I've got a rental firm that wants arc welding robots it can send to job shops for a few months at a time. Build them a six-axis arm that arrives dressed for MIG, with wire feeder, spool and torch. We'd make about 1,000 a year. It needs 5 kg at the tool flange and 1,412 mm of reach to the wrist centre. I want at least 270 degrees of swing at the base, 130 deg/s on the three main axes and 300 deg/s on the wrist, and it should repeat to 0.1 mm.

It welds at 250 A, 60 % duty, with 1.0 mm wire off standard D300 15 kg spools, fed at up to 15 m/min. The tool flange is ISO 9409-1-40-4-M6. Their pedestals have a 360 mm square top with four M16 on a 260 mm square. The bought cabinet plugs in with one 40-pole motor connector and one 12-pole M23 data connector. The welding set stands on the floor and isn't ours.

Renters will be rough with it. They'll run the torch into fixtures, so it has to give way, stop the robot and go back where it was. The firm's fitter must be able to restore the zero of every axis on site with hand tools. Expect spatter, grinding dust and 5 to 45 °C. Their van crane lifts 200 kg, and that has to cover the whole thing with a full spool. Factory cost should stay under €10,000 without cabinet and welding set. We're machine builders with a sand foundry, but we can't heat-treat aluminium castings and we can't lap gear teeth.

## Design

**What the shoulder has to hold**

The worst static case is the arm stretched out level. I budget the link at 15 kg, the forearm with its motors at 28 kg, the wrist at 10 kg, the feeder at 12 kg and the tool at 5 kg. Their levers from the shoulder are 0.3, 0.6, 1.1, 0.6 and 1.45 m, which makes about 460 N m. The elbow sees about 90 N m, since the forearm nearly balances over it.

That settles where the spool goes. A full one weighs 15.75 kg. Over the elbow it would add 93 N m and bring the shoulder to about 550 N m, so it stands beside the column, on a folded steel stand that turns with A1. The feeder stays over the elbow, so the wire is pushed only through the short torch hose.

For A1 and A2 I take the same 1.8 kW motor and the same 120:1 cycloidal reducer. The motor's 5.7 N m gives 684 N m before losses, and I rate the axis at 540 N m, with a 1,400 N m peak. At full stretch the inertia about A1 is roughly 70 kg m² with the rotor, so that peak reaches 154 deg/s in about 0.13 s. A3 has a 1 kW motor at 80:1: 256 N m before losses, rated 200. The peaks are 2.3 times the reducers' ratings, which their supplier must confirm.

The lengths are 180 mm from A1 to the shoulder, 600 mm of link, then 120 mm up and 620 mm forward to the wrist. The link hangs on one side. Forked round both sides, it would need a second bearing line and would stand where the A2 motor lies, on the axis at the column's left.

The 200 kg crane limit rules out iron for the moving castings. In iron each of them would weigh about 2.6 times as much. They are sand cast in A356, with 1.5° of draft on most faces and 3 mm of stock on machined ones. The base doesn't move and takes the A1 stop's blow, so it is ductile iron. At 1,000 a year sand patterns suit the price aim.

We can't bring A356 to T6, so the reducer joints are sized for it as cast. Ten M8 screws at 24 kN on a 118 mm circle hold 10 × 24,000 × 0.15 × 0.059 = 2,120 N m by friction, against 1,400. A bare 13 mm head over a 9 mm hole would press the seat with about 350 MPa. A 16 mm hardened washer brings that to 175 MPa, and I allow 200.

**Three drives through one forearm**

Motors in the wrist would put cables through A4, which turns ±350°, and load the far end. Instead three 0.4 kW motors sit side by side behind the elbow and drive three nested shafts: a 25 mm tube, a 15 mm tube and an 8 mm bar. The wrist holds no wires.

A hollow wrist would take the torch hose inside. The hose is 32 mm thick, though, and my hollow A4 gear is open to 28 mm at most, and the shafts already run through it. Larger hollow gears on all three axes don't suit a €10,000 arm. The hose runs outside, which costs wrist travel.

A5 and A6 go on through mitre gears and toothed belts to strain-wave gears of 80:1 and 50:1; A4 has 100:1. A 5 kg tool 250 mm from the A5 axis needs 12 N m, against 28 rated on A5 and 40 on A4. On A6, at 127 mm, it needs 6 N m against 17.

Since we can't lap the teeth, a shim of 0.3 to 0.7 mm under each bearing cartridge sets its mesh to about 0.08 mm of backlash. At the 15 mm pitch radius that is 0.0053 rad. Over 80:1 and the 527 mm from A5 to the wire tip, it leaves 0.035 mm.

A warm aluminium arm outgrows its steel shafts: 500 mm × 11 × 10⁻⁶ × 40 K = 0.22 mm. The wrist locates the shafts, and their rear bearings can slide 0.5 mm. Steady bearings between the shafts should keep the first whirl near 10,400 rpm, against 6,000 in use. That is an estimate.

**When a renter hits the fixture**

The torch sits in a sprung holder. A spring presses the barrel's flange onto a seat through a piston, and three balls clock it there, so it drops back into place. The spring gives about 215 N. At 46 mm across the flange that is 10 N m; with friction I expect 13 N m, or 40 N at the nozzle. Either a tilt or a push drives the piston back. After about 2 mm a groove faces the switch and its loop opens, as it also does if the lead breaks.

If A1 overruns, ½ × 70 × 2.69² = 253 J goes into one polyurethane pad, which I expect to take 270 J. The stop is keyed 8 mm into the base.

To restore zero, the fitter takes a cap off the axis and screws on a gauge. A sprung pin then finds the bottom of a V notch on the next link. All six axes have one.

**Current, wire and cables**

The current bar is 25 × 2 mm copper and the neck a 12 × 1.5 mm copper tube, both about 50 mm² and 5 A/mm² at 250 A. Phenolic parts, glass-fibre sleeving and a mica bush keep that path off the castings. The feed roll drives the wire at a radius of 19.8 mm and 150 rpm, which is 18.7 m/min.

Six motors with six cores each use 36 of the 40 poles, and two earth wires end at the same connector. Motor and resolver cables each make a rolling loop round a pedestal inside the base, reached through two covered hand holes. Those for A3 to A6 then climb outside the link in conduit.

**Making and building it**

Castings are milled on their joint faces. The forearm shafts are sawn from tube and bar and ground; gears, bushes and most torch parts are turned. Tray, hood, bracket and stand are laser cut and folded. Motors, reducers, bearings, belts and seals are bought.

Assembly goes from the base up: A1 reducer, column, link with its two reducers, then forearm. The shaft set enters from behind. The wrist is built on a bench and slides onto the tapered shaft ends. The wrist motors and the feeder's bracket, which holds part of the harness, come next, then harness, oil and the rest of the welding dress. Rear belts are hooked on and measured through covered windows.

**Against the brief**

- Payload, 5 kg: met on the mass budget, with 460 of 540 N m at the shoulder. Torch and holder use part of it.
- Reach: met, 180 + 600 + √(620² + 120²) = 1,412 mm.
- Base swing: met, 310°.
- Speeds: met, 154, 154 and 228 deg/s on the main axes; 343, 384 and 721 on the wrist. A6 then turns its motor at about 6,010 rpm, with 6,500 allowed.
- Repeatability: to be tested.
- Wire: met, 18.7 m/min from a D300 spool.
- 250 A: to be tested for heat. The brass behind the diffuser's thread carries about 7 A/mm².
- Flange, pedestal and connectors: met, with four M6 on a 40 mm circle, a 324 mm foot with 18 mm holes on the 260 mm square, and 40-pole and 12-pole M23 sockets.
- Torch giving way, stopping the robot and returning: stopping isn't met yet, nor giving way at full speed; the return is to be tested. The piston's 4 mm lets the nozzle tilt by under 30 mm, while A1 takes ½ × 2.69 × 0.13 × 1.4 = 0.24 m to stop, so a longer release or a speed limit must be worked out. Release and switch are provided, but the switch's loop leaves with the feeder's control cable and ends at a welding set that isn't ours. Its two cores must run down the arm instead, to free poles of the M23 data connector and so to a stop input of the cabinet that still lets the arm be backed off the fixture; the cabinet's maker must say which poles, and the conduit gets fuller.
- Zeroing on site: provided on all six axes, with a screw-on gauge that the fitter needs as a separate tool, but not shown to be exact. On A5 the pin's play strays about 0.1 mm at 52 mm radius, or 1 mm at the wire tip. On A1, A2 and A3 it also comes to about 1 mm there at full stretch, so these four pins need closer guides.
- Dust, spatter and 5 to 45 °C: to be tested. The open spool needs a dust cover, which isn't in the model yet.
- Mass: met by estimate, 127 kg of arm and 35 kg of dress, 162 kg in all, of 200.
- Cost: not costed; parts and labour must be priced before release. As-cast sand castings, shared motors and the solid wrist serve it.

Other weak spots stay open. With the hose outside, a weld path has about half a turn each way on A4 and A6, which the buyer must still agree to. The hose end can meet the fork in the last 16° of A5, and the feeder bracket the A1 motor in the last 8° of A3, so the cabinet's limits on these four axes must be narrowed for the dressed arm. Some harness loops flex on 46 to 63 mm where 76 to 90 would be kinder, so they must be laid wider or get cables made for such bends, and their life needs a test. The A1 pads have only about 7 % in hand, and that leaves out the motor, which may still push with 1,400 N m. The pads of A2 and A3 leave it out too. A3's take 90 J at 18 kN, so they give at least 5 mm, and over that the motor adds 560 × 5 / 88 = 32 J to the overrun's 70 J: 102 J in all. A2's have 270 − 165 = 105 J in hand, which the motor and the arm's weight, 1,860 N m together, use up in about 8 mm at 147 mm from the axis. An arm that breaks through could hit someone, so larger pads on all three axes, and the stops behind them, must be sized for overrun, motor and weight; on A1 they may use some of the 40° of swing beyond the brief's 270°.

The model that follows has neither the larger pads nor the switch's way to the cabinet yet. Both hold up its release, and so do the other open points above, runs into the stops of A1, A2 and A3 at full speed and a trial crash of the torch.

design.py (build123d, millimetres) builds the pieces and their assembly, and ends with product, the parts list, where each made piece names the folder of its shop programs. Its other words: bodies: what moves as one, the first standing still; joins: how the copies of a body hold; joints: a tree, each at 0 in the pose drawn; stops: copies that meet at the end of a range; couples: gears, screws, belts and cables; springs: their two ends; cables: drawn only; order: each copy with the way it comes from, and how far; show: about six seconds of the product at work; stands: false if it is held, hung or bolted down; mounted: what a wall, door or bench holds; yearly: how many are made in a year; spec: the ratings, loads, sizes and flows of such a product; drives: what moves each axis; tools: tool points with their payload; harnesses: wires and cables with their ends, holds and runs, cut to length. Part 1 of 5:

FILE: design.py
"""Six-axis arc welding robot, 5 kg payload, 1412 mm reach, with wire feeder, spool and torch.

Link frames: x forward, y to the robot's left, z up. Millimetres and degrees.
"""
import math
from bisect import bisect
from collections import defaultdict, namedtuple
from functools import cache
from itertools import accumulate

from build123d import *


# ---------------------------------------------------------------- how sizes are written down

WAYS = {"+X": ((1, 0, 0), (0, 1, 0)), "-X": ((-1, 0, 0), (0, 1, 0)), "+Y": ((0, 1, 0), (1, 0, 0)),
        "-Y": ((0, -1, 0), (1, 0, 0)), "+Z": ((0, 0, 1), (1, 0, 0)), "-Z": ((0, 0, -1), (1, 0, 0))}
PITCH = {3: 0.5, 4: 0.7, 5: 0.8, 6: 1, 8: 1.25, 10: 1.5, 12: 1.75}
CLEARANCE = {3: 3.4, 4: 4.5, 5: 5.5, 6: 6.6, 8: 9, 10: 11}
HEAD = {3: 5.5, 4: 7, 5: 8.5, 6: 10, 8: 13, 10: 16}
DRILL_POINT = 140
PRESS, BOND, SLIP, RUN = 0.01, 0.025, 0.04, 0.1  # fits, on the diameter
FLAT_ROOM = SLIP + RUN  # across two milled faces in a slot or socket; on shafts, retaining compound fills it
LEAD_IN = 0.5  # chamfer at the mouth of a bore
STOCK = 3  # left on cast faces for machining
DRAFT = 1.5

Turned = namedtuple("Turned", "outer inner edge", defaults=(None, 0.3))  # outlines as (radius, z), and the chamfer of the edges
Holes = namedtuple("Holes", "at points d depth thread sink reamed", defaults=(None, None, False))  # thread: (d, pitch, depth); sink: (d, height)
Pocket = namedtuple("Pocket", "at length width radius height")  # at: the middle of its floor
Bore = namedtuple("Bore", "at steps seats", defaults=((),))  # steps: (d, depth from the mouth); seats: the diameters that fit
Notch = namedtuple("Notch", "at length depth", defaults=(1,))  # a V of 90 degrees along x; at: its middle, on the face
Sheet = namedtuple("Sheet", "t outline holes flanges", defaults=((), ()))  # corners (x, y[, radius]); holes (x, y, d) or outlines
Flange = namedtuple("Flange", "a b outline holes", defaults=((),))  # folded up from the edge a-b; (along the edge, height)


def facing(way, x=0, y=0, z=0):
    """A frame at a point, with its z along the way named."""
    return Location(Plane((x, y, z), x_dir=WAYS[way][1], z_dir=WAYS[way][0]))


def polar(radius, angle):
    return radius * math.cos(math.radians(angle)), radius * math.sin(math.radians(angle))


def circle_of(d, count, start=0):
    return [polar(d / 2, start + 360 * k / count) for k in range(count)]


def corners_of(length, width):
    return [(x * length / 2, y * width / 2) for x, y in ((-1, -1), (1, -1), (1, 1), (-1, 1))]


def oblong(length, width, radius, x=0, y=0):
    return [(x + u, y + v, radius) for u, v in corners_of(length, width)]


def stepped(z, *runs):
    """An outline from z on: (d, up to z) for a cylinder, (d0, d1, up to z) for a cone."""
    points = []
    for run in runs:
        points += [p for p in ((run[0] / 2, z), (run[-2] / 2, run[-1])) if p not in points[-1:]]
        z = run[-1]
    return points


def sleeve(bore, outside, z0, z1, edge=0.3):
    return Turned(stepped(z0, (outside, z1)), stepped(z0, (bore, z1)), edge)


def journal(d):
    """A shaft's diameter under a ball bearing: k5."""
    return d + (PRESS if d > 10 else PRESS / 2)


def tapped(at, points, size, depth, drilled=None, pitch=None):
    pitch = pitch or PITCH[size]
    return Holes(at, points, round(size - pitch, 1), drilled or depth + 3 * pitch, (size, pitch, depth))


class Bolts(namedtuple("Bolts", "at points size grip length kind", defaults=("Screw",))):
    """A screwed joint. at: the joint face, z toward the heads; grip: from there to the heads' seat."""

    def on(self, place):
        return self._replace(at=place * self.at)

    def clear(self, sink=0):
        return Holes(self.at * Pos(0, 0, self.grip), self.points, CLEARANCE[self.size], self.grip + 0.5, sink=(HEAD[self.size] + 1, sink) if sink else None)

    def threads(self, through=0):
        pitch = PITCH[self.size]
        return tapped(self.at, self.points, self.size, math.ceil((through or self.length - self.grip) + 2 * pitch))

    def cut(self):
        return [(x, y, CLEARANCE[self.size]) for x, y in self.points]


class Pins(namedtuple("Pins", "at points d length")):
    """Dowels that stand half in each side of a joint face."""

    def on(self, place):
        return self._replace(at=place * self.at)

    def below(self):
        return Holes(self.at, self.points, self.d, self.length / 2 + 0.5, reamed=True)

    def above(self):
        return self._replace(at=self.at * facing("-Z"), points=[(x, -y) for x, y in self.points]).below()

    def through(self, wall):
        return Holes(self.at * Pos(0, 0, wall), self.points, self.d, wall + 1, reamed=True)


HERE, MIDDLE = Location(), [(0, 0)]

# ---------------------------------------------------------------- axes

SHOULDER_X, SHOULDER_Z, LINK_LENGTH, ELBOW_OFFSET, FOREARM, FLANGE_DISTANCE = 180, 400, 600, 120, 620, 115
POSE = {"A1": 0, "A2": -120, "A3": 127, "A4": 17, "A5": 36, "A6": 18}
RANGE = {"A1": (-155, 155), "A2": (-180, 65), "A3": (-15, 158), "A4": (-350, 350), "A5": (-130, 130), "A6": (-350, 350)}
# The controller keeps the links apart; buffers stand 1 to 3 degrees past the limits of A1, A2, A3 and A5.
SPEED = {"A1": 154, "A2": 154, "A3": 228, "A4": 343, "A5": 384, "A6": 721}
TORQUE = {"A1": (540, 1400), "A2": (540, 1400), "A3": (200, 560), "A4": (40, 82), "A5": (28, 57), "A6": (17, 39)}
WRIST_RATIO = {"A4": 100, "A5": 80, "A6": 50}

ROBOT = Rot(0, 0, -90)
LINK = ROBOT * Pos(SHOULDER_X, 0, SHOULDER_Z) * Rot(0, POSE["A2"] + 90, 0)
ARM = LINK * Pos(0, 0, LINK_LENGTH) * Rot(0, POSE["A3"] - 90, 0) * Pos(0, 0, ELBOW_OFFSET)
FORK = ARM * Pos(FOREARM, 0, 0) * Rot(POSE["A4"], 0, 0)
SWING = FORK * Rot(0, POSE["A5"], 0)
TOOL = SWING * Pos(FLANGE_DISTANCE, 0, 0) * Rot(POSE["A6"], 0, 0)

# ---------------------------------------------------------------- motors and cycloidal reducers

Motor = namedtuple("Motor", "name side length spigot circle hole screw screw_length shaft shaft_length rating")
LARGE_MOTOR = Motor("Large motor", 110, 178, 95, 130, 9, 8, 25, 19, 26, "1.8 kW 5.7 Nm (17 peak) 3000 rpm (4500 at most)")
ELBOW_MOTOR = Motor("Elbow motor", 90, 168, 70, 100, 6.6, 6, 20, 19, 26, "1 kW 3.2 Nm (9.5 peak) 3000 rpm (4500 at most)")
WRIST_MOTOR = Motor("Wrist motor", 60, 140, 50, 70, 5.5, 4, 18, 14, 30, "0.4 kW 0.64 Nm (1.9 peak) 6000 rpm (6500 at most)")
MOTOR_FLANGE, WASHER_T = 10, 0.8
MOTOR_SEAL = (20, 30, -3, 1)  # the motors of A1 to A3 stand in the gear oil: bore and outside of their lip seal, from, to
PLUG = Turned(stepped(-6, (17, 0), (23, 14), (20, 36), (20, 14, 44)), edge=0.8)

Cycloid = namedtuple("Cycloid", "name flange body carrier case_circle case_screws case_screw carrier_circle carrier_screw teeth pin throw crank rating")
LARGE_GEAR = Cycloid("Large reducer", 176, 150, 134, 163, 16, 6, 118, 8, 54, 5, 1.2, 26, "120:1 600 Nm")
ELBOW_GEAR = Cycloid("Elbow reducer", 134, 110, 98, 121, 12, 5, 88, 6, 36, 4, 0.9, 20, "80:1 245 Nm")
RING_PINS, PINION_TEETH, GEAR_MODULE, BACKLASH = 40, 18, 1, 0.08
GEAR_LENGTH, GEAR_FLANGE, GEAR_SPIGOT, DRIVE_WALL = 70, 12, 6, 35
PINION_FACE, PINION_BORE = (-17, -7), 19.02
PINION = Turned(stepped(PINION_FACE[0], (GEAR_MODULE * (PINION_TEETH + 2), PINION_FACE[1]), (15, 4), (32, 31)),
                stepped(PINION_FACE[0], (5.5, 9), (PINION_BORE, 31)))
KEY_WIDTH, KEY_TOP, KEYWAY_TOP, KEYWAY_FROM = 6, 12, 12.3, 13  # DIN 6885 key 6 x 6
PINION_SCREW = Bolts(facing("-Z", z=9), MIDDLE, 5, 26, 35)

# Each drive's frame lies on its carrier's face, z toward the motor.
A1_DRIVE = Pos(0, 0, 237)
A2_DRIVE = facing("+Y", SHOULDER_X, -30, SHOULDER_Z)
A3_DRIVE = facing("+Y", 0, -DRIVE_WALL, -ELBOW_OFFSET)
MOTOR_SEAT = Pos(0, 0, DRIVE_WALL)


def motor_bolts(m):
    return Bolts(HERE, circle_of(m.circle, 4, 45), m.screw, MOTOR_FLANGE, m.screw_length)


def motor_sockets(m):
    """The mouths of the power socket and the resolver socket."""
    if m is WRIST_MOTOR:
        return [Pos(x, m.side / 2 + 15, 72) for x in (14, -14)]
    return [facing("+Y", 0, m.side / 2 + 6, m.length - z) for z in (62, 16)]


# The reducers' screws are of class 10.9, tightened to 24 kN (M8), 13 kN (M6) and 9 kN (M5). Friction then passes 1.5 times the peak torque or more.
# Hardened washers keep the carrier screws' seats under 180 MPa, and the case screws go three diameters into the link arm
CARRIER_WASHER_T, CASE_SCREW, BASE_CASE_SCREW = 1.6, 30, 25
CASE_PORT = facing("-Z", z=-GEAR_LENGTH - GEAR_SPIGOT)  # oil port in the floor of the large reducer
CASE_PORT_THREAD = tapped(CASE_PORT, MIDDLE, 10, GEAR_SPIGOT, GEAR_SPIGOT + 1, pitch=1)


def case_bolts(g, length=CASE_SCREW):
    return Bolts(Pos(0, 0, -GEAR_LENGTH), circle_of(g.case_circle, g.case_screws), g.case_screw, GEAR_FLANGE, length)


def carrier_bolts(g):
    """They stand clear of the crank gears, the motor's screws and the oil ways."""
    points = [polar(g.carrier_circle / 2, side + angle) for side in (0, 180) for angle in (-59, -31, -13, 13, 31)]
    return Bolts(HERE, points, g.carrier_screw, *((23, 35) if g is LARGE_GEAR else (20, 30)))


def carrier_holes(g, drive):
    """The counterbores take the washers, and lie outside the motor's O-ring."""
    bolts = carrier_bolts(g).on(drive)
    return bolts.clear()._replace(sink=(2 * bolts.size + 0.5, DRIVE_WALL + STOCK - bolts.grip))


def carrier_pin(g):
    """It clocks the carrier about its spigot"""
    return Pins(HERE, [(g.carrier_circle / 2, 0)], *((8, 20) if g is LARGE_GEAR else (6, 16)))


def case_pin(g):
    """It clocks the case, and so its zeroing notch"""
    return Pins(Pos(0, 0, -GEAR_LENGTH), [polar(g.case_circle / 2, 180 / g.case_screws)], 6, 16)


def case_seat(g, drive):
    return Bore(drive * Pos(0, 0, -GEAR_LENGTH), [(g.body, GEAR_SPIGOT + 1)], [g.body])


def carrier_seat(g, m, drive, collar):
    return Bore(drive * facing("-Z", z=-collar), [(g.body + 3, collar - 10), (g.carrier, collar), (m.spigot, collar + DRIVE_WALL + STOCK + 1)], [g.carrier, m.spigot])


# ---------------------------------------------------------------- fittings used on several links

# A stop block sits in a slot of the link arm, which takes the blow. An overrun at full speed, rotor included, brings 165 J on A2 and 70 J on A3;
# the pads of A2 take 270 J, and the round buffers of A3 90 J at 18 kN.
STOP_BLOCK, STOP_SUNK, BUFFER_HEIGHT = (60, 30, 30), 5, 18
STOP_BOLTS = Bolts(HERE, [(-8, 0), (8, 0)], 8, 21, 35)
BUFFER_SEATS = [facing(way, x * STOP_BLOCK[0] / 2, 0, BUFFER_HEIGHT) for way, x in (("+X", 1), ("-X", -1))]
STOP_OUTLINE, STOP_HOLES, BUFFER_THREADS = oblong(*STOP_BLOCK[:2], 1), STOP_BOLTS.clear(STOP_BLOCK[2] - STOP_BOLTS.grip), [tapped(at, MIDDLE, 6, 10) for at in BUFFER_SEATS]
BUFFER = Turned(stepped(-8, (6, 0), (25, 20)), edge=1)
# Zeroing: with the cap off, a gauge is screwed onto the cartridge. It pushes the sprung pin onto the next link, and finds the bottom of a notch there.
ZERO = {"A1": 0, "A2": -90, "A3": 90, "A4": 0, "A5": 30, "A6": 0}  # where pin and notch meet
CARTRIDGE_THREAD, GAUGE_THREAD = (8, 1, -6, -2), (12, 1, 6, 10)  # d, pitch, from, to
ZERO_CARTRIDGE = Turned(stepped(-6, (8, -2), (6.5, 0), (14, 4), (10.4, 6), (12, 10)), stepped(-6, (3, 1), (7, 10)))
SHORT_REACH, LONG_REACH, PIN_LIFT = 10, 24, 0.7  # from the cartridge's seat to the notched face, and from the pin at rest
PIN_STEM, PIN_BODY, PIN_SEAL = 2.97, 4.97, -16
PIN_CLIP, PIN_TOP = 10.3, 12  # at rest the groove stands above the cartridge's mouth, where the clip goes on from the side


def gauge_pin(reach, *groove):
    tip = PIN_LIFT - reach
    return Turned(stepped(tip, (0.6, 3, tip + 2.1), *groove, (PIN_BODY, CARTRIDGE_THREAD[2]), (PIN_STEM, PIN_CLIP), (2.3, PIN_CLIP + 0.64), (PIN_STEM, PIN_TOP)), edge=0.15)


SHORT_GAUGE_PIN, LONG_GAUGE_PIN = gauge_pin(SHORT_REACH), gauge_pin(LONG_REACH, (PIN_BODY, PIN_SEAL - 0.7), (3.4, PIN_SEAL + 0.7))
Spring = namedtuple("Spring", "wire outer coils free fitted")
GAUGE_SPRING = Spring(0.6, 5.8, 4.5, 12, PIN_CLIP - 1)  # it lifts the pin of A4 through its O-ring
BLOCK_FOOT, BLOCK_HEIGHT, BLOCK_T = 9.5, 18, 8.5  # the block that carries the cartridges of A1, A5 and A6, about the cartridge's seat
GAUGE_BLOCK = oblong(28, BLOCK_HEIGHT, 1, 0, BLOCK_HEIGHT / 2 - BLOCK_FOOT)
BLOCK_BOLTS = Bolts(facing("+Y", 0, -BLOCK_FOOT, -5.3), [(-9.8, 0), (9.8, 0)], 3, BLOCK_HEIGHT, 25)
OIL_PLUG = Turned(stepped(-7, (10, 0), (14, 4)), edge=0.5)  # DIN 908 M10 x 1 on its sealing ring
ENTRY_BUNDLES, LOOP_CONDUIT, TRUNK_CONDUIT, SUPPLY_BUNDLE = {"Motor box grommet": 12.5, "Resolver box grommet": 16}, 24.5, 26, 22  # outside diameters
POST_LENGTH = 125
POST = Turned(stepped(-14, (8, -2), (6.2, 0), (20, POST_LENGTH)), edge=0.7)
POST_THREAD, POST_HOLE = (8, 1.25, -14, -2), tapped(Pos(0, 0, POST_LENGTH), MIDDLE, 6, 12)
TOMMY_HOLE = Holes(facing("+X", 10, 0, POST_LENGTH - 30), MIDDLE, 6, 21)


def cartridge_seat(at, depth=12):
    return [Pocket(at, 15, 15, 7.5, 6), tapped(at, MIDDLE, 8, depth, depth + 2, pitch=1)]


def plug_seat(at, drilled, height=6):
    return [Pocket(at, 16, 16, 8, height), tapped(at, MIDDLE, 10, 9, drilled, pitch=1)]


def clip_bolt(at):
    return Bolts(at, MIDDLE, 6, 3, 12)


def clip_centre(d):
    return 0, d / 2 + 7, d / 2 + 1.6


# ---------------------------------------------------------------- base

FOOT, FOOT_HEIGHT, ANCHOR_SQUARE, BASE_HEIGHT, BASE_REAR = 324, 22, 260, 192, -165
BASE_DRUM = [(0, 0), (160, 0), (156, BASE_HEIGHT + STOCK), (0, BASE_HEIGHT + STOCK)]
BASE_FLOOR, PEDESTAL_BORE = 18, 126
BASE_ROOM = [(0, -30), (74, -30), (74, 6), (PEDESTAL_BORE / 2, 6), (PEDESTAL_BORE / 2, 170), (92, 170, 2), (92, 148, 4), (75, 132, 10), (75, BASE_FLOOR, 10), (152, BASE_FLOOR, 6), (149, 178, 6),
             (134, 178, 3), (134, 225), (0, 225)]  # pedestal and cable trough
BOX_WIDTH, BOX_HEIGHT, BOX_DEPTH, BOX_WALL, BOX_LID, GASKET = 88, 140, 84, 3, 4, 1
BOX_SEATS = [facing("-X", BASE_REAR, y, 78) * Rot(0, 0, 180) for y in (46, -46)]  # motor box, resolver box
BOX_BOLTS = Bolts(HERE, corners_of(BOX_WIDTH - 12, BOX_HEIGHT - 12), 5, BOX_DEPTH + BOX_LID + 2 * GASKET, 100)
BOX_OUTLINE = oblong(BOX_WIDTH, BOX_HEIGHT, 6)
BOX_INSIDE = [(sx * (BOX_WIDTH / 2 - u), sy * (BOX_HEIGHT / 2 - v), r) for sx, sy in ((1, 1), (-1, 1), (-1, -1), (1, -1))
              for u, v, r in [(BOX_WALL, 12, 2), (12, 12, 5), (12, BOX_WALL, 2)][::sx * sy]]
CABLE_ENTRY, ENTRY_D = (0, -46), 25
BOARD_SIZE, BOARD_T, BOARD_HOLES, BOARD_SPACER = (76, 80), 1.6, corners_of(66, 70), 8
BOARD_SEAT = BOX_SEATS[1] * Pos(0, 16, 0)
RESOLVER_HEADERS, DATA_HEADER = [(x, y) for y in (16, 27) for x in (-19, 0, 19)], (27, -21)
DATA_NETS = ("+24V", "GND", "RS485A", "RS485B")
LUG_T, LOCK_WASHER_T = 1, 0.6
EARTH_BOLT = Bolts(BOX_SEATS[0], [(0, 30)], 5, LUG_T + LOCK_WASHER_T, 8)
BOX_STUD = Bolts(facing("-X", BOX_WALL - BOX_WIDTH / 2, 20, 45), MIDDLE, 5, BOX_WALL + LOCK_WASHER_T, 16)  # earths the motor box
POWER_SOCKET_BOLTS = Bolts(HERE, corners_of(32, 103), 4, 4, 8)  # heavy-duty bulkhead housing, size 16 B
DATA_SOCKET_AT = (20, -30)
DATA_SOCKET_BOLTS = Bolts(HERE, [(x + DATA_SOCKET_AT[0], y + DATA_SOCKET_AT[1]) for x, y in corners_of(22, 22)], 3, 3, 8)
BOX_GASKET = Sheet(GASKET, BOX_OUTLINE, [BOX_INSIDE, *BOX_BOLTS.cut()])
BOX_HOLLOWS = [BOX_INSIDE, *[(x, y, 5.8) for x, y in BOX_BOLTS.points]]  # the screws' channels are ISO 273 coarse, for the extrusion's tolerance
MOTOR_BOX_LID = Sheet(BOX_LID, BOX_OUTLINE, [oblong(35, 86, 3), *BOX_BOLTS.cut()])
RESOLVER_BOX_LID = Sheet(BOX_LID, BOX_OUTLINE, [(*DATA_SOCKET_AT, 20), *BOX_BOLTS.cut()])
# The stop of A1 is keyed into the rim behind the base, under a screw of class 10.9. Its two pads stand square to the column's lug, and take 270 J each
A1_STOP_ANGLE, A1_LUG, A1_PAD, A1_PAD_RADIUS, STOP_KEY = 23, 24, (28, 24, 32), 151.5, (20, 8)
STOP_SLOT_DEPTH = STOP_KEY[1] + 0.3  # the stop seats on its shoulders, and its key stands clear of the floor
A1_STOP, A1_STOP_FACE = Rot(0, 0, 180) * Pos(0, 0, BASE_HEIGHT), A1_LUG / 2 + A1_PAD[2]
WAIST_STOP = [(x, side * (x * math.tan(math.radians(A1_STOP_ANGLE)) - A1_STOP_FACE / math.cos(math.radians(A1_STOP_ANGLE))), 1) for x, side in ((138, -1), (168, -1), (168, 1), (138, 1))]
WAIST_STOP_BOLT = Bolts(Pos(149.5, 0, -STOP_SLOT_DEPTH), MIDDLE, 10, 20, 35)
A1_PAD_SEATS = [Rot(0, 0, side * A1_STOP_ANGLE) * facing(way, A1_PAD_RADIUS, -side * A1_STOP_FACE, A1_PAD[1] / 2 + 0.5) for way, side in (("+Y", 1), ("-Y", -1))]
WAIST_STOP_CUTS = {"+Z": [WAIST_STOP_BOLT.clear(STOP_SLOT_DEPTH + A1_PAD[1] - WAIST_STOP_BOLT.grip)],
                   "-Z": [Pocket(facing("-Z", 153, side * ((STOP_KEY[0] - SLIP) / 2 + 10)), 50, 20, 6, STOP_KEY[1]) for side in (1, -1)]}
A1_PAD_THREADS = [tapped(at, MIDDLE, 6, 10) for at in A1_PAD_SEATS]
# The cartridge of A1 hangs under the column's lug and points forward, where a gauge has room. Its pin stands back further than the others, clear of the cast drum
BASE_FRONT, COLUMN_UNDERSIDE, A1_STAND_OFF = 155, 197, 2.5
A1_NOTCH = Notch(facing("+X", BASE_FRONT, 0, COLUMN_UNDERSIDE - BLOCK_FOOT) * Rot(0, 0, 90), 10)
A1_CARTRIDGE = A1_NOTCH.at * Pos(0, 0, LONG_REACH + A1_STAND_OFF) * Rot(0, 0, 90)
# A hand hole on each side reaches the cable loops and their holders
HAND_HOLE, HAND_HOLE_Z, COVER_RADIUS, COVER_ARC, COVER_HEIGHT, COVER_T = (110, 100), 95, 158.3, 54, 124, 1.5
COVER_AXIS, COVER_SCREWS = Pos(0, 0, COVER_RADIUS + COVER_T), [(angle, y) for angle in (3, COVER_ARC - 3) for y in (-50, 50)]
BASE_COVER_BOLTS = [Bolts(COVER_AXIS * Rot(0, -angle, 0) * facing("-Z", 0, y, -COVER_RADIUS), MIDDLE, 5, COVER_T, 8, "Button screw") for angle, y in COVER_SCREWS]
DRUM_LEAN = math.degrees(math.atan2(BASE_DRUM[1][0] - BASE_DRUM[2][0], BASE_DRUM[2][1]))
BASE_COVERS = [Rot(0, 0, side) * Pos(0, -COVER_RADIUS, HAND_HOLE_Z) * Rot(-DRUM_LEAN, 0, 0) * facing("+Y", y=COVER_RADIUS) * Rot(0, COVER_ARC / 2, 0) * COVER_AXIS.inverse() for side in (0, 180)]
# The oil of A1 drains from the floor of its reducer, through a pipe that crosses the trough behind the cable loops, to a plug in the drum
DRAIN_STUB, DRAIN_PIPE, DRAIN_D, DRAIN_BORE, ELBOW_SIDE, DRAIN_ANGLE = 60, 150, 14, 6, 20, -130
DRAIN_ELBOW, ELBOW_PORT = Rot(0, 0, DRAIN_ANGLE) * A1_DRIVE * CASE_PORT * Pos(0, 0, DRAIN_STUB), facing("+X", ELBOW_SIDE / 2, 0, ELBOW_SIDE / 2)
DRAIN = DRAIN_ELBOW * ELBOW_PORT
DRAIN_PLUG = DRAIN * Pos(0, 0, DRAIN_PIPE)
FLOOR_CLIPS = [Rot(0, 0, a) * Pos(126.5, 0, BASE_FLOOR) * Rot(0, 0, 90) for a in (135, -135)]
BASE_CUTS = {
    "-Z": [Pocket(facing("-Z"), FOOT + 150, FOOT + 150, 60, STOCK), Holes(facing("-Z"), corners_of(ANCHOR_SQUARE, ANCHOR_SQUARE), 18, FOOT_HEIGHT + 1),
           Holes(facing("-Z"), [(147, -100), (147, 100)], 10, FOOT_HEIGHT + 2, reamed=True),
           *[tapped(at * facing("-Z", z=-BASE_FLOOR), MIDDLE, 6, BASE_FLOOR + 2) for at in FLOOR_CLIPS], Pocket(facing("-X", BASE_REAR, 0, 76), 200, 160, 1, 2 * STOCK)],
    "+Z": [Pocket(Pos(0, 0, BASE_HEIGHT), 450, 450, 225, STOCK), Pocket(A1_DRIVE * Pos(0, 0, -GEAR_LENGTH), 190, 190, 95, STOCK + 1),
           case_seat(LARGE_GEAR, A1_DRIVE), case_bolts(LARGE_GEAR, BASE_CASE_SCREW).on(A1_DRIVE).threads(), case_pin(LARGE_GEAR).on(A1_DRIVE).below(),
           Pocket(A1_STOP * Pos(150, 0, -STOP_SLOT_DEPTH), 54, STOP_KEY[0], 7, STOP_SLOT_DEPTH), WAIST_STOP_BOLT.on(A1_STOP).threads(), Pocket(Pos(BASE_FRONT + 12, 0, 179), 24, 70, 11, 13)],
    "+X": [A1_NOTCH]}
BASE_HOLES = [*[Holes(at, [CABLE_ENTRY], ENTRY_D, 30) for at in BOX_SEATS], *[BOX_BOLTS.on(at).threads() for at in BOX_SEATS],
              tapped(BOARD_SEAT, BOARD_HOLES, 3, 7), EARTH_BOLT.threads(), Holes(DRAIN_PLUG, MIDDLE, DRAIN_D + 0.5, 100),
              *[bolt.on(at).threads(8) for at in BASE_COVERS for bolt in BASE_COVER_BOLTS]]

# ---------------------------------------------------------------- rotating column

STAND_Y, STAND_T = 172, 5
COLUMN_DISC = [(0, COLUMN_UNDERSIDE - STOCK), (136, COLUMN_UNDERSIDE - STOCK), (136, 238, 14), (84, 262), (0, 266)]
SHOULDER_DRUM = [(0, -51), (84, -51), (90, -6, 3), (95, -2, 3), (96, 30), (94.5, 85, 6), (0, 85)]  # in the A2 drive's frame
# x, z from and to, y from and to, fullness
COLUMN_NECK = [(-84, 226, 268, -60, 60, 4), (-55, 222, 316, -80, 80, 6), (0, 218, 372, -84, 86, 7), (65, 218, 436, -80, 82, 7),
               (115, 222, 477, -48, 68, 6), (165, 250, 490, -27, 54, 6), (215, 316, 462, -20, 44, 5)]
COLUMN_WALL, MOTOR_WELL, POST_X, POST_Z = 14, 66, -55, 259
COLUMN_CHANNEL = [(89, 175), (124, 175), (122, 227, 8), (91, 227, 8)]
# Lugs drawn along y: outline in x and z, y from and to
COLUMN_LUGS = [([(-75, 219, 6), (15, 219, 6), (15, 268, 6), (-75, 268, 6)], 0, STAND_Y + STOCK),  # spool stand pad
               ([(16, 219, 5), (55, 219, 5), (55, 337, 5), (16, 335.5, 5)], -131, 0),  # rear stop of A2
               ([(100, 221, 5), (192, 221, 5), (174.5, 262, 5), (100, 262, 5)], -131, 0),  # front stop of A2
               (oblong(40, 22, 10, 23, 247), 0, 110), (oblong(40, 22, 10, -29, 247), -112, 0),  # bosses of the oil plugs
               (oblong(32, 32, 12, POST_X, POST_Z), -108, 0),  # boss of the harness post
               (oblong(36, 26, 4, SHOULDER_X, 493), 0, 52),  # seat of the eye bolt
               ([(125, 195, 2), (170, 195, 2), (170, 240, 3), (125, 240, 3)], -A1_LUG / 2, A1_LUG / 2),  # stop lug of A1
               ([(168, 194.5, 2), (184, 194.5, 2), (184, 230, 3), (168, 230, 3)], -16, 16),  # seat of the gauge block
               ([(126, 220, 3), (171, 220, 3), (171, 242, 3), (126, 242, 3)], -22, 22)]  # its buttress
STAND_BOLTS = Bolts(facing("+Y", -30, STAND_Y, 243.5), corners_of(60, 22), 8, STAND_T, 20)
SHOULDER_POST = facing("-Y", POST_X, -105, POST_Z)
EYE_SEAT = Pos(SHOULDER_X, 34, 503)
A2_CARTRIDGE = Pos(SHOULDER_X, -58, SHOULDER_Z + LARGE_GEAR.body / 2 + SHORT_REACH)
COLUMN_PLUGS = [facing("+Y", 32, 108, 247), facing("-Y", -20, -110, 247), Pos(SHOULDER_X, -14, 494), facing("-Z", 216, -10, 316)]
COLUMN_CLIPS = [Rot(0, 0, a) * facing("-Z", 96, 0, COLUMN_UNDERSIDE) * Rot(0, 0, -90) for a in (134, -134)]
COLUMN_CUTS = {
    "-Z": [Pocket(facing("-Z", 10, 0, COLUMN_UNDERSIDE), 440, 440, 220, STOCK + 1), carrier_seat(LARGE_GEAR, LARGE_MOTOR, A1_DRIVE, 40),
           Pocket(facing("-Z", -104, 0, 262), 34, 120, 17, 65), Pocket(A1_DRIVE * MOTOR_SEAT, 149, 149, 74.5, 3.5),
           *[clip_bolt(at).threads() for at in COLUMN_CLIPS], *plug_seat(COLUMN_PLUGS[3], 62, 20),
           carrier_pin(LARGE_GEAR).on(A1_DRIVE).above(), BLOCK_BOLTS.on(A1_CARTRIDGE).threads()],
    "+Z": [motor_bolts(LARGE_MOTOR).on(A1_DRIVE * MOTOR_SEAT).threads(), carrier_holes(LARGE_GEAR, A1_DRIVE),
           Pocket(EYE_SEAT * Pos(0, -8, 0), 48, 66, 11, 5), tapped(EYE_SEAT, MIDDLE, 12, 25), *plug_seat(COLUMN_PLUGS[2], 50), *cartridge_seat(A2_CARTRIDGE, 15)],
    "-Y": [Pocket(A2_DRIVE * facing("-Z", z=-48), 176, 176, 88, STOCK), carrier_seat(LARGE_GEAR, LARGE_MOTOR, A2_DRIVE, 48), carrier_pin(LARGE_GEAR).on(A2_DRIVE).above(),
           Pocket(SHOULDER_POST, 24, 24, 12, 24), tapped(SHOULDER_POST, MIDDLE, 8, 17), *plug_seat(COLUMN_PLUGS[1], 72, 30)],
    "+Y": [Pocket(STAND_BOLTS.at, 104, 64, 11, STOCK + 1), STAND_BOLTS.threads(), Pocket(A2_DRIVE * MOTOR_SEAT, 156, 156, 78, STOCK + 1),
           carrier_holes(LARGE_GEAR, A2_DRIVE), motor_bolts(LARGE_MOTOR).on(A2_DRIVE * MOTOR_SEAT).threads(), *plug_seat(COLUMN_PLUGS[0], 78, 30)]}

# ---------------------------------------------------------------- link arm

LINK_PARTING, LINK_WALL = -158, 11
# along the link, half width, y of the outer and of the inner face
LINK_ROWS = [(-91, 91, -180, -110), (12, 90, -184, -110), (70, 85, -197, -116), (115, 80, -208, -131), (165, 76, -216, -144),
             (260, 73, -221, -146), (400, 71, -219, -146), (500, 70, -211, -143), (588, 70, -199, -134), (670, 70, -196, -134)]
LINK_DRIVES = [(LARGE_GEAR, LINK.inverse() * ROBOT * A2_DRIVE), (ELBOW_GEAR, LINK.inverse() * ARM * A3_DRIVE)]
LINK_STOPS = [facing("+Y", 0, -136, 147), facing("+Y", 0, -110, LINK_LENGTH - 88)]  # the floors of the slots
LINK_CLIPS = [facing("-Y", x, -224, z) * Rot(0, 0, angle) for x, z, angle in ((20, 325, 90), (15, 384, 100))]
CLIP_PAD_CENTRE = (0, 12)  # from the clip's screw
RATING_PLATE, RATING_SEAT = Sheet(1, oblong(78, 70, 3)), facing("+Y", 0, -147.5, 352)
LINK_CUTS = {
    "+Y": [*[Pocket(at * Pos(0, 0, -GEAR_LENGTH), g.flange + 8, g.flange + 8, g.flange / 2 + 4, STOCK + 1) for g, at in LINK_DRIVES],
           *[Pocket(at * Pos(0, 0, STOP_SUNK), 124, 44, 11, STOCK + 1) for at in LINK_STOPS],
           *[Pocket(at, STOP_BLOCK[0] + FLAT_ROOM, 42, 5.5, STOP_SUNK) for at in LINK_STOPS], *[case_seat(g, at) for g, at in LINK_DRIVES],
           *[case_bolts(g).on(at).threads() for g, at in LINK_DRIVES], *[STOP_BOLTS.on(at).threads(through=19) for at in LINK_STOPS],
           *[case_pin(g).on(at).below() for g, at in LINK_DRIVES], Pocket(RATING_SEAT, 130, 74, 11, 2)]}
LINK_HOLES = [clip_bolt(at).threads() for at in LINK_CLIPS]

# ---------------------------------------------------------------- arm housing and wrist drives

ARM_REAR, ARM_NOSE, ARM_TOP, ARM_WALL, MOTOR_PLATE_T, MOTOR_PITCH = -128, 285, 66, 9, 12, 85
# x, half height, half width, fullness
ARM_ROWS = [(ARM_REAR - STOCK, 47, 128, 4), (-95, 50, 123, 3.6), (-40, 54, 105, 3), (30, 56, 82, 2.5), (110, 55, 63, 2.1),
            (175, 55, 56, 2), (225, 58, 58, 2), (274, 66.5, 66.5, 2)]
ARM_FLANGE = [(0, 266), (62, 266), (68, 272, 4), (68, ARM_NOSE + STOCK), (0, ARM_NOSE + STOCK)]
ELBOW_DRUM = [(0, -51), (63, -51), (68, -12, 3), (71, -9, 3), (72, DRIVE_WALL), (71.8, DRIVE_WALL + STOCK), (0, DRIVE_WALL + STOCK)]  # in the A3 drive's frame
BRACKET_T = 4
BRACKET_BOLTS = Bolts(Pos(-5, 0, ARM_TOP), corners_of(130, 60), 8, BRACKET_T, 16)
ARM_LUGS = [([(-72, -25, 5), (-62, -125, 8), (60, -142, 8), (135, -80, 60), (215, -40, 5), (215, -25, 5)], -42, 2),  # gusset from the elbow to the forearm
            ([(82, -99, 4), (116, -111.5, 4), (134, -62.5, 10), (100, -50, 10)], -104, 0),  # front stop of A3
            ([(-87, -43.5, 4), (-53, -54, 4), (-44, -15, 4), (-87, -15, 4)], -104, 0),  # rear stop of A3, under the bulkhead
            *[(oblong(30, 34, 5, x - 5, ARM_TOP - 14), -44, 44) for x in (-65, 65)]]  # pads of the feeder bracket
BULKHEAD = (-87, -70)
NOSE_BOLTS = Bolts(facing("-X", ARM_NOSE), circle_of(120, 6), 6, 15, 25)
NOSE_PIN = Pins(Pos(0, 0, ARM_NOSE), [(0, 58)], 6, 16)  # clocks the wrist on the arm; z along the arm
PLATE_BOLTS = Bolts(HERE, [*corners_of(86, 74), (-120, 0), (120, 0)], 5, MOTOR_PLATE_T, 22)
PLATE_SEAT = facing("-X", ARM_REAR)
PLATE_PINS = Pins(HERE, [(-MOTOR_PITCH, -36), (MOTOR_PITCH, -36)], 6, 16)  # centre the motors on the shafts
# Through a window under each rear belt, the fitter hooks it over its motor's pulley and measures its tension
BELT_WINDOWS, WINDOW_BOLTS = [facing("-Z", -110, y, -41) for y in (71, -71)], Bolts(HERE, [(6, -24), (6, 24)], 4, 2, 10, "Button screw")
WINDOW_COVER = Sheet(2, oblong(33, 60, 6), WINDOW_BOLTS.cut())
RETAINER_BOLTS = Bolts(HERE, [polar(29, a + b) for a in (0, 180) for b in (-25, 25)], 4, 3, 10)
RETAINER = Sheet(3, oblong(66, 46, 12), [(0, 0, 34), *RETAINER_BOLTS.cut()])
ARM_RETAINER = facing("-X", BULKHEAD[0])
# The wrist locates the three shafts. Their rear bearings slide forward in an H7 seat as the arm warms and outgrows them
FLOATING_SEAT, END_FLOAT = 37.01, 0.5
A3_CARTRIDGE = facing("-Z", 0, -66, -ELBOW_OFFSET - ELBOW_GEAR.body / 2 - SHORT_REACH)
A3_PLUGS = [facing("-Z", 0, -18, -190), facing("-X", -70, -19, -ELBOW_OFFSET)]  # drain, and level plug with the forearm level
ARM_CUTS = {
    "+Z": [*[Pocket(Pos(x - 5, 0, ARM_TOP), 44, 104, 11, STOCK + 1) for x in (-65, 65)], BRACKET_BOLTS.threads()],
    "-Y": [Pocket(A3_DRIVE * facing("-Z", z=-48), 129, 129, 64.5, STOCK), carrier_seat(ELBOW_GEAR, ELBOW_MOTOR, A3_DRIVE, 48), carrier_pin(ELBOW_GEAR).on(A3_DRIVE).above()],
    "+Y": [Pocket(A3_DRIVE * MOTOR_SEAT, 122, 122, 61, STOCK), carrier_holes(ELBOW_GEAR, A3_DRIVE), motor_bolts(ELBOW_MOTOR).on(A3_DRIVE * MOTOR_SEAT).threads()],
    "-X": [Pocket(PLATE_SEAT, 400, 240, 40, STOCK + 1), Pocket(ARM_RETAINER, 70, 50, 12, STOCK), Bore(ARM_RETAINER, [(FLOATING_SEAT, 14 + END_FLOAT), (33, 19)], [FLOATING_SEAT]),
           PLATE_BOLTS.on(PLATE_SEAT).threads(), PLATE_PINS.on(PLATE_SEAT).below(), RETAINER_BOLTS.on(ARM_RETAINER).threads(),
           *plug_seat(A3_PLUGS[1], 13, 3), Holes(A3_PLUGS[1], MIDDLE, 6, 38)],
    "+X": [Pocket(facing("+X", ARM_NOSE), 280, 280, 140, STOCK + 1), Bore(facing("+X", ARM_NOSE), [(96, 6)], [96]),
           Holes(facing("+X", ARM_NOSE), NOSE_BOLTS.points, CLEARANCE[6], NOSE_BOLTS.grip + 1), NOSE_PIN.on(facing("+X")).below()],
    "-Z": [*cartridge_seat(A3_CARTRIDGE), *plug_seat(A3_PLUGS[0], 38),
           *[cut for at in BELT_WINDOWS for cut in (Pocket(at * Pos(-5, 0), 46, 64, 7, 9), Pocket(at * Pos(0, 0, -14), 24, 36, 9, 14), WINDOW_BOLTS.on(at).threads())]]}
for way, side in (("+Y", 1), ("-Y", -1)):  # scallops for the heads of the wrist's screws
    ARM_CUTS[way] += [Pocket(facing(way, ARM_NOSE - NOSE_BOLTS.grip - 30, side * y, z), 60, width, 5.5, height)
                      for y, z, width, height in ((54, 0, 22, 14), (24, 54, 26, 28), (24, -54, 26, 28))]

SPACER_LENGTH = 50
SPACER_BOLTS = motor_bolts(WRIST_MOTOR)._replace(grip=MOTOR_FLANGE + SPACER_LENGTH, length=70)
MOTOR_PLATE = oblong(254, 92, 30)
MOTOR_SLIDE = 1.5  # the two outer motors slide in their bores to tension the rear belts
PLATE_CUTS = [*[Bore(Pos(x, 0, MOTOR_PLATE_T), [(WRIST_MOTOR.spigot + (MOTOR_SLIDE if x else 0), MOTOR_PLATE_T + 1)], [WRIST_MOTOR.spigot]) for x in (-MOTOR_PITCH, 0, MOTOR_PITCH)],
              *[motor_bolts(WRIST_MOTOR).on(Pos(x, 0, MOTOR_PLATE_T)).threads(MOTOR_PLATE_T) for x in (-MOTOR_PITCH, 0, MOTOR_PITCH)], PLATE_BOLTS.clear(), PLATE_PINS.through(MOTOR_PLATE_T)]
MOTOR_SPACER = Turned(stepped(-3, (WRIST_MOTOR.spigot - SLIP, 0), (80, SPACER_LENGTH)), stepped(-3, (44, SPACER_LENGTH - 5), (WRIST_MOTOR.spigot, SPACER_LENGTH)), 0.5)

# Nested shafts along the arm's x: outside, bore, from, to, across flats, the stretches that have the flats, and the steps of a bore with bearing seats
# Greased ball bearings steady them in one another, on shoulders in machined seats: a 6702 in the outer tube, and two MR128 in the middle one.
# The set first whirls at 10400 rpm, against 6000 in use
Shaft = namedtuple("Shaft", "d bore start end flats stretches inside", defaults=((),))
REAR_STEADY, FRONT_STEADY, OUTER_SEAT, MIDDLE_SEAT, SEAT_PILOT = -8, 342, 21 + BOND, 12 + BOND, 11.5
OUTER_SHAFT = Shaft(25, 19, -104, 405, 23, [(-104, -89), (375, 405)], [(19, FRONT_STEADY), (OUTER_SEAT, 405)])
MIDDLE_SHAFT = Shaft(15, 10, -133, 457, 13.9, [(-133, -118), (435.5, 457)],
                     [(MIDDLE_SEAT, REAR_STEADY), (SEAT_PILOT, REAR_STEADY + 1), (10, FRONT_STEADY - 1), (SEAT_PILOT, FRONT_STEADY), (MIDDLE_SEAT, 457)])
INNER_SHAFT = Shaft(8, 0, -158, 512, 6.9, [(-158, -139), (489, 512)])
SHAFT_POINT, SHAFT_CHAMFER = 3, 0.5  # the front ends taper to under their flats, and enter the wrist one after the other
TUBE_LINER = sleeve(9, 12, MIDDLE_SHAFT.start, MIDDLE_SHAFT.start + 15)  # backs the middle tube's wall under the set screw

BELT_PITCH, BELT_WIDTH, BELT_BACK, PITCH_LINE = 5, 9, 1.6, 0.57  # HTD 5M
GROOVE_DEPTH, GROOVE_RADIUS, GROOVE_TIP = 2.25, 1.6, 0.45
REAR_TEETH, WRIST_TEETH = 26, 20
REAR_TIP, WRIST_TIP = (round(n * BELT_PITCH / math.pi - 2 * PITCH_LINE, 1) for n in (REAR_TEETH, WRIST_TEETH))
# blank, number of teeth, where they run from (the rim) and to (the open end), z and radius of the set screw's mouth
Pulley = namedtuple("Pulley", "blank teeth face set_screw", defaults=(None,))
MOTOR_PULLEY = Pulley(Turned(stepped(0, (REAR_TIP, 10), (46, 11.5), (28, 26)), stepped(0, (14.02, 26))), REAR_TEETH, (10, 0), (15.5, 14))
A5_MOTOR_PULLEY = MOTOR_PULLEY._replace(blank=Turned(stepped(0, (REAR_TIP, 10), (46, 11.5), (28, 20.5)), stepped(0, (14.02, 20.5))))
# The motors' pulleys have their rims behind the belts, and the shafts' pulleys in front.
OUTER_PULLEY = Pulley(Turned(stepped(-110, (REAR_TIP, -100), (46, -98.5), (38, -91), (28.5, -87)), stepped(-110, (24 + BOND, -105), (21, -104), (25.03, -87))),
                      REAR_TEETH, (-100, -110), (-94.5, 19))
MIDDLE_PULLEY = Pulley(Turned(stepped(-139, (28, -126), (REAR_TIP, -116), (46, -114.5), (17.5, -110)), stepped(-139, (16 + BOND, -134), (13, -133), (15.03, -110))),
                       REAR_TEETH, (-116, -126), (-129.5, 14))
COUPLING = Turned(stepped(-184, (28, -172), *[(d, z + step) for z in range(-172, -158, 3) for d, step in ((20, 1), (26, 3))], (20, -156), (28, -144)),
                  stepped(-184, (14.02, -172), (18, -156), (8.02, -144)))  # bellows
COUPLING_SCREWS = [(-178, 14), (-151, 14)]
SPACER_PLUG = facing("+Y", 0, 38.5, 11)  # a key reaches the coupling through it
SPACER_CUTS = {"+Z": [SPACER_BOLTS._replace(grip=SPACER_LENGTH).clear()], "+Y": plug_seat(SPACER_PLUG, 19, 2)}
MOTOR_FLAT = 6  # from the axis

# ---------------------------------------------------------------- wrist

A4_SEAT, A4_OUTPUT, A4_FRONT = 385, 43, 415
A4_INPUT_SEAL = (34, 44, 7)  # on the wave generator's hub; it keeps the oil of A4 out of the forearm
A4_HOUSING = [(0, ARM_NOSE - 8), (67.5, ARM_NOSE - 8), (69, 306), (71.5, 309), (72, 322), (71.7, 332), (70.3, 333),  # a raised band
              (69.3, 372, 60), (65.5, A4_FRONT + STOCK), (0, A4_FRONT + STOCK)]
A4_ROOM = [(0, 250), (44, 250), (44, 305, 3), (60, 309, 6), (60, 366, 6), (45, 370), (17, 370), (17, 391), (50, 391), (50, 445), (0, 445)]
A4_CASE_BOLTS = Bolts(facing("-Z"), circle_of(70, 8, 22.5), 5, 12, 20)
A4_OUTPUT_BOLTS = Bolts(facing("-Z", z=A4_OUTPUT), circle_of(116, 12, 15), 4, 8, 16)
A4_OUTPUT_PIN = Pins(Pos(0, 0, A4_OUTPUT), [(0, 56)], 6, 16)  # clocks the fork on the flexspline, which has the zeroing notch
GAUGE_SEAT, A4_PLUGS = facing("+X", 65, 0, 401), [facing("+Y", 0, 66, 397), facing("-Y", 0, -66, 397)]
GAUGE_HOLDER, GAUGE_BOLTS = oblong(36, 40, 4, 0, -10), Bolts(HERE, [(-11, -21), (11, -21)], 4, 11, 18)
A4_CARTRIDGE = Pos(0, 0, GAUGE_BOLTS.grip)
GAUGE_CUTS = [GAUGE_BOLTS.clear(), cartridge_seat(A4_CARTRIDGE)[1]]
A4_CUTS = {
    "+Z": [Pocket(Pos(0, 0, A4_FRONT), 280, 280, 140, STOCK + 1),
           Bore(Pos(0, 0, A4_FRONT), [(116, 7), (106, 27), (84, A4_FRONT - A4_SEAT), (A4_INPUT_SEAL[1], A4_FRONT - A4_SEAT + A4_INPUT_SEAL[2]), (40, 47)], [116, 84, A4_INPUT_SEAL[1]]),
           Holes(Pos(0, 0, A4_SEAT), A4_CASE_BOLTS.points, CLEARANCE[5], A4_CASE_BOLTS.grip + 1)],
    "-Z": [Pocket(facing("-Z", z=ARM_NOSE - 5), 280, 280, 140, STOCK + 1), Pocket(facing("-Z", z=A4_SEAT - 12), 84, 84, 42, STOCK),
           NOSE_BOLTS._replace(at=facing("-Z", z=ARM_NOSE)).threads(), NOSE_PIN.above()],
    "+X": [Pocket(GAUGE_SEAT * Pos(0, -10), 76, 42, 9, 5), GAUGE_BOLTS.on(GAUGE_SEAT).threads(), Holes(GAUGE_SEAT, MIDDLE, 5, 13, reamed=True)],
    "+Y": plug_seat(A4_PLUGS[0], 15), "-Y": plug_seat(A4_PLUGS[1], 15)}

MITRE_TEETH, MITRE_MODULE, MITRE_ADDENDUM, MITRE_DEDENDUM, MITRE_BACKLASH = 20, 1.5, 1.1, 1.45, 0.04  # the backlash comes off each gear: 0.08 a mesh
MITRE_FACE, MITRE_BACK, MITRE_SEAT = 12, 17, 18  # from the apex
MITRE_HEAD = [(13.3, MITRE_FACE), (15.8, 14.25), (13.2, MITRE_BACK)]
JOURNAL, END_SCREW = 17 + PRESS, (4, 11)
JOURNAL_FLATS, SMALL_FLATS = 14.9, INNER_SHAFT.flats
WRIST_PULLEY_SOCKET, SMALL_SOCKET = (17 + SLIP, JOURNAL_FLATS + FLAT_ROOM), (INNER_SHAFT.d + 2 * SLIP, SMALL_FLATS + FLAT_ROOM)
# A shaft stands just proud of its hub, so that the end screw does not load the bearings.
# blank; flats as (across, from, to); socket with two flats as (d, across)
Mitre = namedtuple("Mitre", "blank flats socket", defaults=(None, None))
A5_INPUT_SEAT, SEAL_TRACK = 22, 28  # its bearings stand behind an oil seal, whose track is hardened and plunge-ground
A5_INPUT_GEAR = Mitre(Turned(MITRE_HEAD[:-1] + stepped(MITRE_BACK, (26.4, 17.5), (SEAL_TRACK, A5_INPUT_SEAT), (25 + PRESS, 36), (23.9, 37.3), (25, 40)), stepped(MITRE_FACE, (16, 16), (13.5, 37), (13.5, 16.5, 40))),
                      socket=(MIDDLE_SHAFT.d + SLIP, MIDDLE_SHAFT.flats + FLAT_ROOM))
A6_INPUT_GEAR = Mitre(Turned(MITRE_HEAD + stepped(MITRE_BACK, (14.5, MITRE_SEAT), (12 + PRESS, 28), (11.5, 29.1), (12, 31)), stepped(MITRE_FACE, (6.8, 29), (6.8, 9.4, 31))), socket=SMALL_SOCKET)
A5_CROSS_GEAR = Mitre(Turned(MITRE_HEAD + stepped(MITRE_BACK, (19.5, MITRE_SEAT), (JOURNAL, 74 + RUN))), (JOURNAL_FLATS, 59, 74 + RUN))
A6_CROSS_GEAR = Mitre(Turned(MITRE_HEAD + stepped(MITRE_BACK, (19.5, MITRE_SEAT), (JOURNAL, 59 + RUN))), (JOURNAL_FLATS, 44.5, 59 + RUN))
IDLER_END, IDLER_SEAT = 54.5, 12 + BOND
A6_IDLER_GEAR = Mitre(Turned(MITRE_HEAD + stepped(MITRE_BACK, (19.5, MITRE_SEAT), (JOURNAL, IDLER_END)),
                             stepped(MITRE_FACE, (IDLER_SEAT, 15.5), (10.5, IDLER_END - 3), (12, IDLER_END))), (JOURNAL_FLATS, 44.5, IDLER_END))
A6_OUTPUT_GEAR = Mitre(Turned(MITRE_HEAD + stepped(MITRE_BACK, (19.5, MITRE_SEAT), (JOURNAL, 45), (16.2, 46.1), (17, 48), (12, 69), (8, 81 + RUN))), (SMALL_FLATS, 72, 81 + RUN))
A5_SHAFT = Turned(stepped(-27 - RUN, (6.8, 8, -26), (8, -18), (9.4, MITRE_FACE), (journal(8), 74 + RUN)))
A5_SHAFT_FLATS = [(SMALL_FLATS, -27 - RUN, -18), (SMALL_FLATS, 62, 74 + RUN)]
CARTRIDGE_SEAT, CARTRIDGE_D, CARTRIDGE_FLANGE, SHIM_T = 41, 35, 49, 0.5
# The fast bearings in the cartridges have C3 clearance, and are tight on their shafts only; their outer rings are bonded in, and so keep that clearance
BEARING_CARTRIDGE = Turned(stepped(MITRE_SEAT, (CARTRIDGE_D - BOND, CARTRIDGE_SEAT + SHIM_T), (CARTRIDGE_FLANGE, 45)), stepped(MITRE_SEAT, (26 + BOND, 23), (23, 34), (26, 38), (30 + BOND, 45)), 0.4)
CARTRIDGE_BOLTS = Bolts(Pos(0, 0, CARTRIDGE_SEAT), circle_of(42.5, 4, 45), 3, 4, 10)
# The fitter picks each cartridge's shim from 0.3 to 0.7 in steps of 0.05, and so sets its mesh to 0.06 to 0.09 of backlash
CARTRIDGE_SHIM = Sheet(SHIM_T, (0, 0, CARTRIDGE_FLANGE), [(0, 0, 35.4), *CARTRIDGE_BOLTS.cut()])
WRIST_PULLEY = Pulley(Turned(stepped(45, (19.8, 48), (35, 49), (WRIST_TIP, 59)), stepped(45, (14.5, 59))), WRIST_TEETH, (49, 59))
IDLER_BEARING = 55  # a 608 in the idler's pulley takes the pull of the A5 belt
IDLER_PULLEY = Pulley(Turned(stepped(45, (19.8, 48), (35, 49), (WRIST_TIP, 62)), stepped(45, (14.5, 54), (19, IDLER_BEARING), (22 + BOND, 62))), WRIST_TEETH, (49, 62))
A5_PULLEY = Pulley(Turned(stepped(62, (11.5, 63), (35, 64), (WRIST_TIP, 74)), stepped(62, (6.8, 74))), WRIST_TEETH, (64, 74))
BELT_STEP = 15  # between the planes of the two wrist belts
PULLEY_SPACER = sleeve(17.1, 19.8, 45, 45 + BELT_STEP)
PULLEY_RIM = Sheet(1.5, (0, 0, 35), [(0, 0, CLEARANCE[4])])
A5_CROSS, A6_CROSS = -144, -94  # x of the cross shafts
A5_BELT_LENGTH, A6_BELT_LENGTH = 390, 290

# Each wrist belt is tensioned from inside by a third pulley of the same size, so that it never bends backward. A nut locks that pulley's eccentric bush
TENSIONER_AT, ECCENTRICITY, ROLLER_Z = (-36, 10.5), 2, WRIST_PULLEY.face[0]
TENSIONER_POST, TENSIONER_THREAD = Turned(stepped(CARTRIDGE_SEAT, (24, 44.5), (10, 48.8), (6, 79))), (6, 1, 58, 79)
TENSIONER_BOLTS = Bolts(Pos(0, 0, CARTRIDGE_SEAT), circle_of(16, 3, 30), 3, 3.5, 8)
BUSH_TOP = 60.8
TENSION_PULLEY = Pulley(Turned(stepped(ROLLER_Z, (WRIST_TIP, 59), (33, 61)), stepped(ROLLER_Z, (21 + BOND, 59), (19, 61))), WRIST_TEETH, (59, ROLLER_Z))
ECCENTRIC_BUSH = Turned(stepped(48.8, (journal(12), 59), (14.4, 59.7), (17.5, BUSH_TOP)), edge=0.15)
ECCENTRIC_HOLES = [Holes(Pos(0, 0, BUSH_TOP), [(-ECCENTRICITY, 0)], 6.1, 13), Holes(Pos(0, 0, BUSH_TOP), [(5.4, 0)], 2, 1.2)]  # for the post, and for a pin spanner


def tensioner_centre(centres, setting):
    """Seen from the belt's driving pulley, with the bush turned to a setting."""
    dx, dy = polar(ECCENTRICITY, setting)
    return centres + TENSIONER_AT[0] + dx, TENSIONER_AT[1] + dy


def bush_setting(centres, length):
    """The angle of the eccentric bush at which a belt is taut."""
    def slack(setting):
        x, y = tensioner_centre(centres, setting)
        return abs(length - WRIST_TEETH * BELT_PITCH - centres - math.hypot(x, y) - math.hypot(centres - x, y))
    return min(range(-90, 91), key=slack)


WAVE_CASE_BOLTS = Bolts(HERE, circle_of(76, 12, 15), 3, 6, 12)
WAVE_OUTPUT, WAVE_BODY, WAVE_FLANGE = 12, 68, 84
WAVE_OUTPUT_BOLTS = Bolts(Pos(0, 0, WAVE_OUTPUT), [polar(28, a + b) for a in (45, 135, 225, 315) for b in (-11, 11)], 3, 7, 12)
A5_UNIT, A6_UNIT = facing("+Y", y=34), facing("+X", 88)
OUTPUT_PIN = Pins(Pos(0, 0, WAVE_OUTPUT), [polar(28, 45)], 4, 8)
# A plug centres the A5 reducer in the cheek, and shuts the way to its wave generator's screw; its thread is for a puller
PILOT_PLUG, PULLER_THREAD = Turned(stepped(9.5, (19.98, WAVE_OUTPUT + 1), (20.03, 27)), edge=0.5), tapped(Pos(0, 0, 27), MIDDLE, 4, 8)
CHEEK_RIM, NOTCH_PAD = 42.5, 30.5
A5_CARTRIDGE = Rot(0, ZERO["A5"], 0) * facing("+Y", CHEEK_RIM + BLOCK_FOOT, NOTCH_PAD + LONG_REACH) * Rot(0, 0, -90)  # on the fork
CHEEK_BOSS = oblong(28, 12, 1.5, 0, -BLOCK_FOOT - 4.5)  # milled flat under the gauge block and its two screws
A6_CARTRIDGE = facing("-Y", A6_UNIT.position.X + WAVE_CASE_BOLTS.grip + BLOCK_FOOT, -32 - SHORT_REACH) * Rot(0, 0, -90)  # on two screws of the reducer

FORK_REAR, NEAR_CHEEK, FAR_CHEEK, BELT_FACE = A4_SEAT + A4_OUTPUT - FOREARM, 46, -35, -79
# x, half height, y from and to, fullness
FORK_ROWS = [(FORK_REAR - STOCK, 64, -64, 64, 2), (-155, 65, -65, 65, 2), (-128, 62, -62, 64, 2.3), (-102, 49, -52, 62, 3.2),
             (-75, 40, -44, 61, 6), (-45, 40, -40, 61, 8), (-6, 44, -40, 61, 9), (44, 44, -40, 61, 9)]
THROAT = [(70, -80), (70, 80), (-132, 80), (-84, 22, 4), (-69, 22, 2), (-69, -22, 2), (-84, -22, 4), (-132, -80)]
BELT_CASE = [(-179, -36, 24), (33, -35, 32), (33, 35, 32), (-179, 36, 24)]
BELT_POCKET = Pocket(facing("-Y", A5_CROSS / 2, -CARTRIDGE_SEAT), 51 - A5_CROSS, 51, 25.5, -BELT_FACE - CARTRIDGE_SEAT)
TENSIONER_BAY = Pocket(facing("-Y", -46, -CARTRIDGE_SEAT, TENSIONER_AT[1]), 76, 40, 20, BELT_POCKET.height)
COVER_BOLTS = Bolts(facing("-Y", y=BELT_FACE), [(29.2, 0), (-174.2, 0), *[(x, s * z) for x, z in ((-6, 30.5), (-88, 30.5), (-152, 30.5)) for s in (1, -1)]], 3, 4, 10, "Button screw")
WRIST_COVER = Sheet(3, BELT_CASE, COVER_BOLTS.cut())
GASKET_OPENING = [(24.5, -24.5, 24), (24.5, 24.5, 24), (-15, 24.5, 5), (-22, 29.5, 10), (-70, 29.5, 10), (-77, 24.5, 5), (A5_CROSS - 24.5, 24.5, 24), (A5_CROSS - 24.5, -24.5, 24)]
WRIST_GASKET = Sheet(GASKET, BELT_CASE, [GASKET_OPENING, *COVER_BOLTS.cut()])
KIDNEYS = [Pocket(facing("+Y", y=NEAR_CHEEK + WAVE_OUTPUT_BOLTS.grip) * Rot(0, 0, a) * Pos(0, 26.5, 0), 24, 12, 6, 9) for a in (45, 135, 225, 315)]
CROSS_SEATS = [facing("-Y", x) for x in (A5_CROSS, A6_CROSS, 0)]
TENSIONER_SEAT = CROSS_SEATS[2] * Pos(*TENSIONER_AT)
FORK_RETAINER = facing("-X", A5_CROSS - 36)
WRIST_BUFFER = Turned(stepped(-6, (4, 0), (20, 6)), edge=0.5)
WRIST_PADS = [Rot(a, 0, 0) * Pos(-84, 0, 22) * Rot(0, math.degrees(math.atan2(58, 48)), 0) * Pos(-13, 0, 0) for a in (0, 180)]
FORK_PLUGS = {side: Rot(angle, 0, 0) * Pos(A5_CROSS + 7, 0, 58) for side, angle in (("+Z", 0), ("-Z", 180))}
FORK_OIL_WAYS = Holes(facing("+X", A6_CROSS - MITRE_BACK), circle_of(28.6, 2, 90), 4.5, 17)  # join the rooms of the two mitre pairs, at top and bottom
CHEEK_SEAT = Pocket(facing("+X", -52, NEAR_CHEEK - 13), 26, 130, 11, 98)  # for the A5 reducer
